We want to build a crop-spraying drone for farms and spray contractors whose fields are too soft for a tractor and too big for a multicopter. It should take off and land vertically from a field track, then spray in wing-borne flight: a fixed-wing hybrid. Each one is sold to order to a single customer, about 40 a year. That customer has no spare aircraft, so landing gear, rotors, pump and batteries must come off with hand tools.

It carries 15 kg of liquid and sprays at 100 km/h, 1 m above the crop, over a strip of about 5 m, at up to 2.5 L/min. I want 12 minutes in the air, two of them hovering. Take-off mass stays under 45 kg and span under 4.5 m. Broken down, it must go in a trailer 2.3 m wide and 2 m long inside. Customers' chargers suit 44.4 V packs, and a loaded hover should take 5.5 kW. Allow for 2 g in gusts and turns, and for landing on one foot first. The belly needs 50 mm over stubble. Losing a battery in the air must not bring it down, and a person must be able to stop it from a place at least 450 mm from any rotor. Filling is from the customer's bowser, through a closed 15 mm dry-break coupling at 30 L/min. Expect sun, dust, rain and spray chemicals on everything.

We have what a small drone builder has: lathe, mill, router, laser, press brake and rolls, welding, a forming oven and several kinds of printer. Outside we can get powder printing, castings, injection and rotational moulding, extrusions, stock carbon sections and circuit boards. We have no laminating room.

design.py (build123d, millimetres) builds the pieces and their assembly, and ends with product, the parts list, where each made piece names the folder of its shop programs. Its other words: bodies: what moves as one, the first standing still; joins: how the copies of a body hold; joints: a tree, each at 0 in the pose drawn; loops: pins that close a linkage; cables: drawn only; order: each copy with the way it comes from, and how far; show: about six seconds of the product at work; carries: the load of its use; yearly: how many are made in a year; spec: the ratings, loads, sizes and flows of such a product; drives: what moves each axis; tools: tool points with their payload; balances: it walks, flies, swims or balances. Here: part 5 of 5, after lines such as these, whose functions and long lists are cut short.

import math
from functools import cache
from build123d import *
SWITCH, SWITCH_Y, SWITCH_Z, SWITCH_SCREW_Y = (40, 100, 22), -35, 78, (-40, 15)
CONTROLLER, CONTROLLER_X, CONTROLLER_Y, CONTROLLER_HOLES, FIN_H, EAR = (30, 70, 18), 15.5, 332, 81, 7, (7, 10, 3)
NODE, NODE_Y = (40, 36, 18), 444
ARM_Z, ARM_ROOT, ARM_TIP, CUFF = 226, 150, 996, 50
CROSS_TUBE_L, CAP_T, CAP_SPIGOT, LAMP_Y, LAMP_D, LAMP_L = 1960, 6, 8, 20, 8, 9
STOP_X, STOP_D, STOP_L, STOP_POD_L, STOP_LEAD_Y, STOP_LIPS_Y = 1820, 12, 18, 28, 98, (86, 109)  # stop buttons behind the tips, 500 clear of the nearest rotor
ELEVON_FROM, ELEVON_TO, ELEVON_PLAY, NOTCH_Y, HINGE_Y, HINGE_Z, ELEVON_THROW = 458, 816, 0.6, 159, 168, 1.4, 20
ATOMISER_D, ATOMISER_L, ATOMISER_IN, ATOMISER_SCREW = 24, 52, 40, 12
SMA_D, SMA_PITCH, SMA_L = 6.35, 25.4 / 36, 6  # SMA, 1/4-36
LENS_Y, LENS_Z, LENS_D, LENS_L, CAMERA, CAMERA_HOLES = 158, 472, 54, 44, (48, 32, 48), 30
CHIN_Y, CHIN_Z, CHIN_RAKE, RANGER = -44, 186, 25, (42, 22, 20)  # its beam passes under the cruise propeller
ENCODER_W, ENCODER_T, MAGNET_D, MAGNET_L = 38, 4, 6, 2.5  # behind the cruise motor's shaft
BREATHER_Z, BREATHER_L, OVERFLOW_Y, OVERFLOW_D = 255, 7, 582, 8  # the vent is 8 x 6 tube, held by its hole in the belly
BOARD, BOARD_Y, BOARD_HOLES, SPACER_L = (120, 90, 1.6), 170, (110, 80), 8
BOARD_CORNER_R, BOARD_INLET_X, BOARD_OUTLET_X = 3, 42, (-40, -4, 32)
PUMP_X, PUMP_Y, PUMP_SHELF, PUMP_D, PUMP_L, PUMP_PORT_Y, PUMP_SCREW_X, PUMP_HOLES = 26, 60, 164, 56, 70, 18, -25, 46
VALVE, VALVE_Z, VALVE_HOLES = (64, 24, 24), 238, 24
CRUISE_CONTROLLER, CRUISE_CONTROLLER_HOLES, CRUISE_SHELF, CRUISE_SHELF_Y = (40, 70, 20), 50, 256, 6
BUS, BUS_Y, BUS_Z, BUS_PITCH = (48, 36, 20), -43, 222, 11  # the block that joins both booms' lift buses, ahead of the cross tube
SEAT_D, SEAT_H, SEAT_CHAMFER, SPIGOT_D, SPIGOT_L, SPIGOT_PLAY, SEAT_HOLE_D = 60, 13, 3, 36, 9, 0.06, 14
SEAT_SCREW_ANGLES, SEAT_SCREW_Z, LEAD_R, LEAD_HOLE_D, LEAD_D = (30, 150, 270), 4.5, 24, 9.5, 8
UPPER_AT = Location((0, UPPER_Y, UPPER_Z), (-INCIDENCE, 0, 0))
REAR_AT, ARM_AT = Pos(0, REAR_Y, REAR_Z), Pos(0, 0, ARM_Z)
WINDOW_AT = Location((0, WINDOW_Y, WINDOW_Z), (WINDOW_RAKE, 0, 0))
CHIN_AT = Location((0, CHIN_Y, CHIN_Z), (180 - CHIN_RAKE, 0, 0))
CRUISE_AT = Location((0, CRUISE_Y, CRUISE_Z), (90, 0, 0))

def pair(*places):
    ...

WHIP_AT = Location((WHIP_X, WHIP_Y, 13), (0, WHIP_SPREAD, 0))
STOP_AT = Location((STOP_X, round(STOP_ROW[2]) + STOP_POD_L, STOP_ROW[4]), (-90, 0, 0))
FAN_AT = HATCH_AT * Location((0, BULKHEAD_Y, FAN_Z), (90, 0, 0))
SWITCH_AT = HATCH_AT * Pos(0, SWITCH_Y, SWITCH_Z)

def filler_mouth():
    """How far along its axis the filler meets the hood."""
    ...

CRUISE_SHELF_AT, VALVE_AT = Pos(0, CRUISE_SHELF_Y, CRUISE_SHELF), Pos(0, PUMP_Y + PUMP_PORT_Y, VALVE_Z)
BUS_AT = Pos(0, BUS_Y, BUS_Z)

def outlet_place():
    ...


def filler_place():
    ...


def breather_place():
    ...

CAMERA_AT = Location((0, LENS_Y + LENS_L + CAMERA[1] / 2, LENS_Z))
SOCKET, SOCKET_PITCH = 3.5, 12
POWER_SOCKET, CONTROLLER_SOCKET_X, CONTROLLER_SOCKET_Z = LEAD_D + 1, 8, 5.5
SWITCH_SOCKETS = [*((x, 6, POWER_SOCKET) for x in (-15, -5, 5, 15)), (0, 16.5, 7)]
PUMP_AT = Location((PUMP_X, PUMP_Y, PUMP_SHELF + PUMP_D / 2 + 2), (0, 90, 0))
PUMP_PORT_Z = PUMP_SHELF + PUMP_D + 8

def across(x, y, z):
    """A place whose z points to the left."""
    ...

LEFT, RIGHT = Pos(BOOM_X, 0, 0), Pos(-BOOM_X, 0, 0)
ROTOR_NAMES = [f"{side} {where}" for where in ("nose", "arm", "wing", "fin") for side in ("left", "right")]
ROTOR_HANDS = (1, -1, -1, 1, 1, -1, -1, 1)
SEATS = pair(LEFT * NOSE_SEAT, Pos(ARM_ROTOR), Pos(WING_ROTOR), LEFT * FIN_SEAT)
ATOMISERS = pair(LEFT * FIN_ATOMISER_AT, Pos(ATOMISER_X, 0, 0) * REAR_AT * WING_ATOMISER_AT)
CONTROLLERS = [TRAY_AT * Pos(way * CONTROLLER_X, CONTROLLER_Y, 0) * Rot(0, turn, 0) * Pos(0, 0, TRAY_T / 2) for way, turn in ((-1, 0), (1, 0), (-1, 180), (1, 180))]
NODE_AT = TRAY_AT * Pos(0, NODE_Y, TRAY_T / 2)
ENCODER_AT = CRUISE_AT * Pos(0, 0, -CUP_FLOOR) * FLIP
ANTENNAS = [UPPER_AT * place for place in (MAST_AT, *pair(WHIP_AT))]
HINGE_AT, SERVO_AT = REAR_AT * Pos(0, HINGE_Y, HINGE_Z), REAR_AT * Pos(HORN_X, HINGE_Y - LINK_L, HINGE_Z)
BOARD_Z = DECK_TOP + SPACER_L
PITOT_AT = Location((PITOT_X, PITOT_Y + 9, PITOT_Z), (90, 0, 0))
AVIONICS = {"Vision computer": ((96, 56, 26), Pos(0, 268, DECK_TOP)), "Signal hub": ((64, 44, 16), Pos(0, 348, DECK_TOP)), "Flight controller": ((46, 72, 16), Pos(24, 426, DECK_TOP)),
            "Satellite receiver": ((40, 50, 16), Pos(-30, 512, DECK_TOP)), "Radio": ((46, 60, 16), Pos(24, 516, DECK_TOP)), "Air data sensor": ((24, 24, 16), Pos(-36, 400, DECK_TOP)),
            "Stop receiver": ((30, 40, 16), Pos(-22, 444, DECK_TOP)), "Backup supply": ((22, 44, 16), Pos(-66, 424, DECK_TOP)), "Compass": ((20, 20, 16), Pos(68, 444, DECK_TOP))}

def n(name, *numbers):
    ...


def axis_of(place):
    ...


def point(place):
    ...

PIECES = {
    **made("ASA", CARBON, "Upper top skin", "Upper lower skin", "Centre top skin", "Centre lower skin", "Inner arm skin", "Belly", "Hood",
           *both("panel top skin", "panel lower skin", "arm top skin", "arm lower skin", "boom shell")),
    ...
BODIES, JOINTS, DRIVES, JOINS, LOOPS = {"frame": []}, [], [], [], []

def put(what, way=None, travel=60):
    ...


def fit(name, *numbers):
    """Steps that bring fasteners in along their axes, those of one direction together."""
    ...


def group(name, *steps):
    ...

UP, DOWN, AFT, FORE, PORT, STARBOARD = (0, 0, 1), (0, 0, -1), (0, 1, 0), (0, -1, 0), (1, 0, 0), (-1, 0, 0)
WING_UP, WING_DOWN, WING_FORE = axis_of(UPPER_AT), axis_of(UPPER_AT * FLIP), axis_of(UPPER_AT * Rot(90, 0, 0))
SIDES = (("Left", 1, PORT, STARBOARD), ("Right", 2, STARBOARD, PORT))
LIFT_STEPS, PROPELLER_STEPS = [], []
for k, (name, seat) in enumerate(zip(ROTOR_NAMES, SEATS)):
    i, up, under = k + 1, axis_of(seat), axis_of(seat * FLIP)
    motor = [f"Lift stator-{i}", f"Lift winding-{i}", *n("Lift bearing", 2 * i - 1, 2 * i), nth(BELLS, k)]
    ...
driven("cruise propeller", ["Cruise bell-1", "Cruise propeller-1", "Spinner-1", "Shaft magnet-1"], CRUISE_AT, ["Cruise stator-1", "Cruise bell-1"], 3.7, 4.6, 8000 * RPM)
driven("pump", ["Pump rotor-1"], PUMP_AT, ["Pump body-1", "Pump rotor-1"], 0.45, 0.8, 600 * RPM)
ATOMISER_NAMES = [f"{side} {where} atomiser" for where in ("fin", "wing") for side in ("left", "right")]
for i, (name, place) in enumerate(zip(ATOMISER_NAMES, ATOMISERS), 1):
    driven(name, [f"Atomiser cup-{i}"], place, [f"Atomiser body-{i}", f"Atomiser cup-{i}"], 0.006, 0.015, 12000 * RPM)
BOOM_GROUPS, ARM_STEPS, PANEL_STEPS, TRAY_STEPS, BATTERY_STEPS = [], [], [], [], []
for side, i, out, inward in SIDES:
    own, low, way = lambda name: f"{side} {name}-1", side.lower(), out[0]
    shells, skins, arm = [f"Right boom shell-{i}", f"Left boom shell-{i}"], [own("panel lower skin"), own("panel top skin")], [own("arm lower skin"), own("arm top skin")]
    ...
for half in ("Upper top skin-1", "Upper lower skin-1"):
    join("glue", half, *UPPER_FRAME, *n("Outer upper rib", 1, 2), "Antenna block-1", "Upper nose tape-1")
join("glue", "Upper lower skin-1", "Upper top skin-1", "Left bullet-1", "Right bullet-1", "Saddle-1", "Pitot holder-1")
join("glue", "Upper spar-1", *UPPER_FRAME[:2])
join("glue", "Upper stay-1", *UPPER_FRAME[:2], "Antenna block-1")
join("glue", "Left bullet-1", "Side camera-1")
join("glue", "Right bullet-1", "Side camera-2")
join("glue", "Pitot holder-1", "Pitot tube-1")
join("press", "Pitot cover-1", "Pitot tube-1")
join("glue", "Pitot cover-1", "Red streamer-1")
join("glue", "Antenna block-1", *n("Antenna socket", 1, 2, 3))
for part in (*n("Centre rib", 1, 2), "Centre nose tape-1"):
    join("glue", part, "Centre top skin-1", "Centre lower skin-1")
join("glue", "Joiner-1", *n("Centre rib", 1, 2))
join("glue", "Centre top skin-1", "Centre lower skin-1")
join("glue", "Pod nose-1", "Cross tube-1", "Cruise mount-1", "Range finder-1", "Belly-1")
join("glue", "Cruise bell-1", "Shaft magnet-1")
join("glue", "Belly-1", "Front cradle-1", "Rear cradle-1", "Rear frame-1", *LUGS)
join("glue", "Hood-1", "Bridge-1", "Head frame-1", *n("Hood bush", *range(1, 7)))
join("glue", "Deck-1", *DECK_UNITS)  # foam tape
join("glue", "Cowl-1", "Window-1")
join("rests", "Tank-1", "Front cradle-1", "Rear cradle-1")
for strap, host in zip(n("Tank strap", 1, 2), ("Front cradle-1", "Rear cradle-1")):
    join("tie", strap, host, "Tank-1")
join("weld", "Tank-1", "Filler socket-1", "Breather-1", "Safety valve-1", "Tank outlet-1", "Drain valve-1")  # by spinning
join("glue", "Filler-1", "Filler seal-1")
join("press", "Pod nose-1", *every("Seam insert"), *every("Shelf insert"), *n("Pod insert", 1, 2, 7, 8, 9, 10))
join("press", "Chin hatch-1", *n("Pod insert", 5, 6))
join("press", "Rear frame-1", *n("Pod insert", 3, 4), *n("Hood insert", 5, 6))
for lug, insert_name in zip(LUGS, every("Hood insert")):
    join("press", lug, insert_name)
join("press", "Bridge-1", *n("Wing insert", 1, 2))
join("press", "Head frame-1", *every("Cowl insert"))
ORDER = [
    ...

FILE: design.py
    group("upper wing", put("Antenna block-1"), *(put(f"Antenna socket-{k}", axis_of(place), 15) for k, place in enumerate(ANTENNAS, 1)),
          put("Upper stay-1", PORT, 500), put("Left pod mount-1", PORT, 420), put("Right pod mount-1", STARBOARD, 420), put("Upper spar-1", PORT, 680),
          *(put(name, out, 400) for side, i, out, _ in SIDES for name in (f"Inner upper rib-{i}", f"{side} pylon mount-1", f"Outer upper rib-{i}")),
          put("Upper lower skin-1", WING_DOWN, 40), put("Upper nose tape-1", WING_UP, 40), put("Upper top skin-1", WING_UP, 50), put("Saddle-1", WING_DOWN, 30),
          put(["Left bullet-1", "Right bullet-1", "Pitot holder-1"], FORE, 80), put(n("Side camera", 1, 2), WING_FORE, 20), put("Pitot tube-1", FORE, 20)),
    put("@upper wing", WING_UP, 60), *fit("Pod bolt"), *fit("Pylon bolt"),
    group("cowl", put("Cowl-1"), put("Window-1", axis_of(WINDOW_AT), 10)), put("@cowl", WING_FORE, 400), *fit("Cowl screw"),
    put("Mast-1", WING_UP, 15), *(put(f"Whip-{i}", axis_of(place), 15) for i, place in enumerate(pair(UPPER_AT * WHIP_AT), 1)),
    *(put([f"Atomiser body-{i}", f"Atomiser cup-{i}"], AFT, 50) for i in range(1, 5)), *fit("Atomiser screw"),
    *LIFT_STEPS, *TRAY_STEPS, *BATTERY_STEPS, put("Cruise propeller-1", FORE, 30), put("Spinner-1", FORE, 15), *PROPELLER_STEPS,
    put(n("Orange streamer", 1, 2), FORE, 5), group("pitot cover", put("Pitot cover-1"), put("Red streamer-1", FORE, 10)), put("@pitot cover", FORE, 25),
]

# Rails
#   44.4 V, one lift bus for all nine motors: each boom's battery (400 A at most) meets its switch on two 10 mm pins, and feeds the bus through a 300 A main fuse,
#     the switch and an ideal diode, so that neither battery feeds the other and the pins of an empty bay are dead.
#     The bus is the bars behind each switch, joined by 16 mm2 ties through the cross arm and the bus block. It stays whole when a switch opens or a battery drops out,
#     and the other battery then drives all eight rotors. The flight controller holds each battery to 280 A, and lands if one is lost.
#     Fuses on each switch's bars: the four supplies 60 A, the plus tie 175 A. A short in the ties or the block blows these two, and leaves each boom on its own battery.
#     The feed (10 A), the node loom (5 A) and the lamp (1 A) draw through diodes from both their own battery and the bus. CAN and the stop loop run on through a dead switch.
#   24 V 4 A, 12 V 2 A, 5 V 3 A: the power board, fed by the left switch; each converter has its own fuse. They draw 3.2, 1.8 and 3 A at most.
#   Second 5 V 3 A: the backup supply, fed by the right switch. The flight controller takes whichever is alive, and passes it to its sensors and radios.
#   7.4 V 6 A and 24 V 2 A: each boom's node makes them for its servo (3.5 A) and for its two atomisers and fan (1.7 A at their peak).
# Lift motors, 55 A peak and 16 A in a hover: a 120 A controller each. Its supply is two 4 mm2 cores and a CAN pair, the motor's lead three such cores;
#   a core is 3.4 over its ETFE, so three take 7.3 inside the 8 mm braid.
#   A rotor that brakes feeds the others; above 52 V on the bus its controller lets it coast.
# Cruise motor, 100 A peak: the cruise controller, fed from the bus block's 100 A fuse by two 10 mm2 cores;
#   three 10 mm2 phases; the encoder's lead tells it where the blades stand. There are no brakes.
# Stop loop: from the stop receiver through the hub, the boom looms and the nodes to both tip buttons. A button, or the pilot's stop transmitter, opens it;
#   both switches then latch off the lift bus, and so cut every rotor, and the nodes and the hub drop the spray gear.
#   Closing the loop starts nothing: the bus stays off until the pilot arms it by radio.
# Pump and valve: 24 V and CAN from the hub. Range finder, air data sensor, stop receiver and flight controller: 5 V and CAN from the hub.
# Compass, satellite receiver and radio: 5 V from the flight controller. Vision computer: 12 V from the board; it feeds the three cameras.
# Each atomiser makes its own 3 kV for its insulated ring, which charges the drops by induction; the liquid is earthed at the valve, and no high voltage leaves the atomiser.
# Grey cables are sheathed, with plus, minus and signal cores; the thin red ones are two-core.
# Leads and hoses end in keyed plugs, part at the rear panels' roots, and have slack to draw out a tray, a motor, a servo or the pump; plugs and slack are left out
RED, SHEATH, GREY, HOSE, BEND = "#b3261e rubber", "black rubber", "#55595f rubber", "#e4e6e0 plastic", 3.2


FORWARD, REARWARD = -1, 1


def at(place, x=0, y=0, z=0):
    return (place * Pos(x, y, z)).position


def stator_lead(k):
    return at(SEATS[k], 0, LEAD_R, SEAT_H)


def port(size, place, face, along):
    """The floor of a unit's socket. Faces: 0 front, 1 left, 2 rear, 3 right."""
    x, y = size[0] / 2 - SOCKET, size[1] / 2 - SOCKET
    return at(place, *((along, -y), (x, along), (along, y), (-x, along))[face], size[2] / 2)


def socket(name, face, along):
    return port(*AVIONICS[name], face, along)


def node_socket(face, along):
    return port(NODE, LEFT * NODE_AT, face, along)


def cruise_socket(face, along):
    return port(CRUISE_CONTROLLER, CRUISE_SHELF_AT, face, along)


def bus_socket(face, along):
    return port(BUS, BUS_AT, face, along)


def valve_socket(face, along):
    return port(VALVE, VALVE_AT, face, along)


def switch_socket(end, k):
    return at(LEFT * SWITCH_AT, SWITCH_SOCKETS[k][0], end * (SWITCH[1] / 2 - SOCKET), SWITCH_SOCKETS[k][1])


def controller_socket(k, end, side):
    return at(LEFT * CONTROLLERS[k], side * CONTROLLER_SOCKET_X, end * (CONTROLLER[1] / 2 - SOCKET), CONTROLLER_SOCKET_Z)


def board_plug(x, end):
    return x, BOARD_Y + end * (BOARD[1] / 2 - 9), BOARD_Z + BOARD[2] + 9


def on_right(x, y, z):
    return -x, y, z


def cable(d, finish, *corners, way=1):
    """Straight runs with a bend of BEND diameters' radius at each corner."""
    corners = [Vector(way * x, y, z) for x, y, z in corners]
    runs = [(b - a).normalized() for a, b in zip(corners, corners[1:])]
    through = [(corners[0], runs[0])]
    for corner, u, v in zip(corners[1:], runs, runs[1:]):
        half = math.radians(u.get_angle(v)) / 2
        reach = max(BEND * d * math.tan(half), d)
        through += [(corner - u * reach, u), (corner + (v - u) * reach / (2 + 2 * math.cos(half)), (u + v).normalized()), (corner + v * reach, v)]
    through.append((corners[-1], runs[-1]))
    return {"d": d, "finish": finish, "through": [["frame", [round(c, 2) for c in p], [round(c, 3) for c in t]] for p, t in through]}


# Diameter, finish and corners. Those of the left side are mirrored to the right.
SIDE_ROUTES = {
    "arm supply": (8, SHEATH, switch_socket(REARWARD, 0), (371, 553.5, 263), (378.5, 580, 229.5), controller_socket(0, FORWARD, 1)),
    "wing supply": (8, SHEATH, switch_socket(REARWARD, 1), (381, 548, 263), (378.5, 572, 218), controller_socket(2, FORWARD, -1)),
    "fin supply": (8, SHEATH, switch_socket(REARWARD, 2), (391, 548, 263), (393.5, 572, 218), controller_socket(3, FORWARD, 1)),
    "nose supply": (8, SHEATH, switch_socket(REARWARD, 3), (401, 555, 263), (393.5, 580, 230), controller_socket(1, FORWARD, -1)),
    "nose motor": (8, SHEATH, controller_socket(1, FORWARD, 1), (409.5, 579.5, 229.5), (408.5, 555.5, 266.5), (410.5, 404.5, 276), (411, 110, 302.5), (404, -120, 269), (404, -220, 240),
        (399, -405, 216), (393, -470, 209), (397, -513, 208.5), stator_lead(0)),
    "arm motor": (8, SHEATH, controller_socket(0, FORWARD, -1), (362.5, 584, 229), (363.5, 549.5, 267), (361.5, 413.5, 275.5), (361.5, 105, 304), (377.5, 23, 285), (383, 20, 226),
        (480, 22, 226), (820, 21, 226), (910, 14.5, 219), (952.5, 24.5, 220.5), stator_lead(2)),
    "wing motor": (8, SHEATH, controller_socket(2, REARWARD, 1), (363, 722, 204), (376, 712, 260), (470, 717, 266), (885, 713, 271), (930, 717, 250), stator_lead(4)),
    "fin motor": (8, SHEATH, controller_socket(3, REARWARD, 1), (393, 705, 203), (388, 790, 190), (380, 860, 220), (380, 917, 301), (394, 1052, 368), stator_lead(6)),
    "plus tie": (7, RED, switch_socket(FORWARD, 0), (370.5, 100, 308), (371, -22, 298), (367, -26, 226), (130, -26, 226), (66, -43, 232), bus_socket(1, 0)),
    "minus tie": (7, SHEATH, switch_socket(FORWARD, 1), (378.5, 102, 307.5), (380, -37, 296), (366, -37.5, 226), (130, -37.5, 226), (66, -54, 232), bus_socket(1, -BUS_PITCH)),
    "boom loom": (5, GREY, socket("Signal hub", 1, 12), (80, 360, 338), (80.5, 125.5, 339.5), (76.5, 61.5, 284), (72, 21.5, 222), (366.5, 26, 230), (384, 37.5, 288.5), (386.5, 112, 314),
        switch_socket(FORWARD, 4)),
    "lamp": (2, GREY, switch_socket(FORWARD, 3), (401, 100, 306), (402, 36, 270), (404, 33, 226), (800.5, 28.5, 226.5), (950, 32.5, 226), (975, 20, 226),
        at(across(ARM_TIP - CAP_SPIGOT, LAMP_Y, ARM_Z))),
    "node loom": (4, GREY, switch_socket(REARWARD, 4), (386, 538, 268), (384, 588, 248), (384, 681, 247), (386, 710, 221), node_socket(0, 0)),
    "fan": (2, GREY, node_socket(3, 0), (360, 751, 217.5), (364, 735, 238), (373, 640, 246.5), (373, 585, 250), (366, 560, 236), at(LEFT * FAN_AT, -27, 12)),
    "servo": (3.5, GREY, node_socket(0, 12), (397, 704, 222), (393, 736, 271), (501, 711, 274), at(SERVO_AT, 16, -10, 3.5)),
    "stop button": (2.5, GREY, node_socket(1, 0), (419, 751, 217), (403, 737, 236), (404, 731, 263), (469, 725, 274), (602, 725, 273), (1233, 721, 274), (1420, 703, 270), (1600, 703, 283),
        (1780, 703, 302), (1820, 703, 307), (1821, 729, 300), (1821, 745, 302), at(REAR_AT * STOP_AT, 0, 3.5, -STOP_L)),
    "wing atomiser": (3, GREY, node_socket(2, 12), (398, 785, 214), (398, 785, 238), (394, 724, 244), (406.5, 722, 259.5), (600, 722, 262), (1060, 722, 263), (1200, 735, 264.5),
        (1200, 772, 247), at(ATOMISERS[2], -5, 0, -ATOMISER_IN)),
    "fin atomiser": (3, GREY, node_socket(2, 0), (386, 802.5, 212.5), (397.5, 861.5, 231.5), (384, 930, 275), (382, 1062, 355), (382, 1094, 398), at(ATOMISERS[0], -4, 0, -ATOMISER_IN)),
    "wing hose": (4, HOSE, valve_socket(1, -6), (58, 72, 250), (90, 36, 229), (362, 35, 229), (355, 69, 267), (356, 108, 309), (358, 250, 299), (364, 430, 280), (384, 552, 272),
        (375, 597, 252), (380, 689, 239), (392, 722, 256), (419, 723, 268), (600, 723, 266), (1062, 721, 268), (1208, 730, 265), (1209, 780, 246), at(ATOMISERS[2], 4, 0, -ATOMISER_IN)),
    "fin hose": (4, HOSE, valve_socket(1, 6), (62, 84, 250), (96, 36.5, 223), (361.5, 35, 222.5), (352, 67.5, 259.5), (353, 112, 303), (353, 250, 291), (360, 430, 282), (373, 544.5, 270),
        (394.5, 590.5, 251.5), (392, 690, 240), (384, 740, 236), (380, 800, 244), (392, 850, 216), (390, 940, 272), (390, 1069, 345), (390, 1094, 398),
        at(ATOMISERS[0], 4, 0, -ATOMISER_IN)),
    "side camera": (3, GREY, socket("Vision computer", 2, 36), (36, 310, 343), (5, 306.5, 430), (5, 323.5, 474), (374, 318.5, 476), (374, 303, 454), (386, 270, 463), (386, 251, 472)),
}
POD_ROUTES = {
    "board feed": (3.5, RED, switch_socket(FORWARD, 2), (391, 100, 306), (390, 34, 275), (366, 28, 223), (72, 30, 223), (60.5, 49.5, 290), (50.5, 98.5, 351), (42.5, 115.5, 380.5),
        (42, 134, 378.5), board_plug(BOARD_INLET_X, FORWARD)),
    "backup feed": (3.5, RED, on_right(*switch_socket(FORWARD, 2)), (-391, 100, 305), (-390, 34, 275), (-366, 28, 223), (-72, 30, 223), (-70, 70, 285), (-86, 130, 338), (-88, 360, 338),
        (-66, 385, 338), socket("Backup supply", 0, 0)),
    "backup 5 V": (3, RED, socket("Backup supply", 2, 0), (-66, 474, 338), (-30, 478, 346), (24, 476, 338), socket("Flight controller", 2, 0)),
    "cruise plus": (5.5, RED, bus_socket(1, BUS_PITCH), (46, -32, 232), (46, -18, 266), cruise_socket(1, -24)),
    "cruise minus": (5.5, SHEATH, bus_socket(3, BUS_PITCH), (-46, -32, 232), (-46, -18, 266), cruise_socket(3, -24)),
    "left phase": (5.5, RED, cruise_socket(0, 12), (12, -44, 266), (27, -68, 267), at(CRUISE_AT, 27, 0)),
    "middle phase": (5.5, SHEATH, cruise_socket(0, 0), (0, -44, 266), (0, -68, 294), at(CRUISE_AT, 0, 27)),
    "right phase": (5.5, GREY, cruise_socket(0, -12), (-12, -44, 266), (-27, -68, 267), at(CRUISE_AT, -27, 0)),
    "encoder": (3, GREY, at(ENCODER_AT, z=2 * ENCODER_T - SOCKET), (0, -66, 267), (12, -50, 247), (34, 0, 247), (38, 18, 266), cruise_socket(1, 12)),
    "24 V": (4, RED, board_plug(BOARD_OUTLET_X[0], REARWARD), (-40, 206, 372), (-56, 240, 368), (-56, 296, 340), (-24, 312, 338), socket("Signal hub", 0, -24)),
    "12 V": (3, RED, board_plug(BOARD_OUTLET_X[1], REARWARD), (-4, 206, 370), (-14, 220, 370), (-24, 226, 343), socket("Vision computer", 0, -24)),
    "5 V": (4, RED, board_plug(BOARD_OUTLET_X[2], REARWARD), (32, 206, 372), (56, 240, 368), (56, 296, 340), (24, 312, 338), socket("Signal hub", 0, 24)),
    "vision bus": (3, GREY, socket("Vision computer", 2, 0), (0, 305, 343), (0, 318, 338), socket("Signal hub", 0, 0)),
    "flight bus": (4, GREY, socket("Signal hub", 2, 24), socket("Flight controller", 0, 0)),
    "air data": (3, GREY, socket("Signal hub", 2, -24), (-24, 373, 338), (-36, 385, 338), socket("Air data sensor", 0, 0)),
    "stop receiver": (3, GREY, socket("Signal hub", 2, -12), (-12, 410, 338), (-16, 419, 338), socket("Stop receiver", 0, 6)),
    "compass": (3, GREY, socket("Flight controller", 1, -18), (68, 408, 338), socket("Compass", 0, 0)),
    "radio": (3.5, GREY, socket("Flight controller", 2, 12), socket("Radio", 0, 12)),
    "receiver": (3.5, GREY, socket("Flight controller", 2, -12), (12, 471, 338), (-18, 477, 338), socket("Satellite receiver", 0, 12)),
    "valve": (3.5, GREY, socket("Signal hub", 1, -12), (66, 336, 338), (66, 140, 338), (62, 80, 334), (40, 54, 310), (0, 50, 290), (0, 50, 250), valve_socket(0, 0)),
    "pump": (3.5, GREY, socket("Signal hub", 3, 0), (-72, 348, 338), (-74, 122, 338), (-78, 112, 258.5), (-72, 60, 194), at(PUMP_AT, z=-PUMP_L)),
    "cruise bus": (3, GREY, socket("Signal hub", 1, 0), (72, 348, 338), (72, 100, 338), (46, 30, 300), (38, 30, 266), cruise_socket(1, 24)),
    "range finder": (3, GREY, socket("Signal hub", 3, -12), (-66, 336, 338), (-66, 90, 338), (-50, 40, 280), (-30, -10, 246), (0, -18, 240), (0, -18, 219), (0, -32, 211.5), at(CHIN_AT, z=-RANGER[2])),
    "camera": (3, GREY, socket("Vision computer", 0, 24), (24, 226, 343), (44, 223, 440), (44, 218, 472), at(CAMERA_AT, CAMERA[0] / 2)),
    "mast": (2.5, SHEATH, socket("Satellite receiver", 2, 12), (-18, 561, 338), (0, 477, 398), (0, 489, 446), (0, 560, 431), (0, 578, 418), at(ANTENNAS[0], 0, -SMA_D / 2, -3)),
    "left whip": (2.5, SHEATH, socket("Radio", 2, 12), (36, 569, 338), (6, 481, 400), (6, 478, 450), (8, 545, 434)),
    "right whip": (2.5, SHEATH, socket("Radio", 2, -12), (12, 569, 338), (-6, 482, 404), (-6, 484, 449), (-8, 545, 434)),
    "pitot hose": (2, HOSE, socket("Air data sensor", 1, -6), (-18, 394, 338), (-16, 380, 360), (-1, 306, 390), (0, 310, 440), (0, 313, 470), (-400, 318, 470), (-560, 338, 469),
        (-595, 340, 470), (-597, 366, 463), (-617, 363, 460), (-616, 332, 456), at(PITOT_AT, -1.1)),
    "static hose": (2, HOSE, socket("Air data sensor", 1, 6), (-18, 406, 338), (-16, 390, 362), (0, 312, 386), (0, 314, 440), (0, 318, 467), (-400, 322, 468), (-560, 341, 467),
        (-592, 343, 467), (-598, 362.5, 461), (-613.5, 360, 461), (-614, 331, 455), at(PITOT_AT, 1.1)),
    "pick-up": (6, HOSE, at(outlet_place(), z=-7), (36, 170, 285), (0, 250, 100), (0, 350, 97)),
    "suction": (6, HOSE, at(outlet_place(), z=20), (52, 92, 292), (26, 44, 284), (PUMP_X, PUMP_Y - PUMP_PORT_Y, PUMP_PORT_Z)),
    "delivery": (6, HOSE, (PUMP_X, PUMP_Y + PUMP_PORT_Y, PUMP_PORT_Z), at(VALVE_AT, PUMP_X)),
    "standpipe": (OVERFLOW_D, HOSE, at(breather_place(), z=-7), (0, 480, 255), (0, 420, 308), (0, 340, 312)),
    "overflow": (OVERFLOW_D, HOSE, at(breather_place(), z=BREATHER_L), (0, 585, 255), (0, OVERFLOW_Y, 122)),
}
CABLES = [cable(*route, way=way) for route in SIDE_ROUTES.values() for way in (1, -1)] + [cable(*route) for route in POD_ROUTES.values()]


def spin(turns, cruise=0, spray=0):
    """Where the rotors, the propeller and the spray gear stand after so many turns."""
    return {**{f"{name} rotor": 360 * turns * hand for name, hand in zip(ROTOR_NAMES, ROTOR_HANDS)}, "cruise propeller": 360 * cruise, "pump": 180 * spray, **{name: 360 * spray for name in ATOMISER_NAMES}}


product = {
    "name": "Hybrid fixed-wing crop sprayer",
    "yearly": 40,
    "pieces": PIECES, "bodies": BODIES, "joins": JOINS, "joints": JOINTS, "loops": LOOPS, "drives": DRIVES, "cables": CABLES, "order": ORDER,
    "balances": True,
    "tools": [{"on": "Tank-1", "at": [0, 338, 215], "payload_kg": 15}],
    "carries": [{"on": ["Tank-1"], "newtons": 150}],
    "show": [
        {"move": spin(3), "seconds": 1.5},
        {"move": {**spin(6, 4), "left servo": -ELEVON_THROW, "right servo": -ELEVON_THROW}, "seconds": 1.5, "steady": True},
        {"move": {**spin(9, 9, 4), "left servo": ELEVON_THROW, "right servo": -ELEVON_THROW}, "seconds": 1.5, "steady": True},
        {"move": {**spin(12, 14, 8), "left servo": 0, "right servo": 0}, "seconds": 1.5, "steady": True},
    ],
    "spec": {"grams": 25000, "volts": 44.4, "watts": 5500, "size": [4000, None, 687],
             # The tank is vented: it bears its head of liquid at 2 g, or at 1 g with the safety valve blowing
             "loads": [{"in": "Tank-1", "bar": 0.05}],
             "flows": [{"of": "water", "bar": 0.05, "in": point(filler_place() * Pos(0, 0, filler_mouth())), "out": point(outlet_place() * Pos(0, 0, 17)), "bore": 5}]},
}
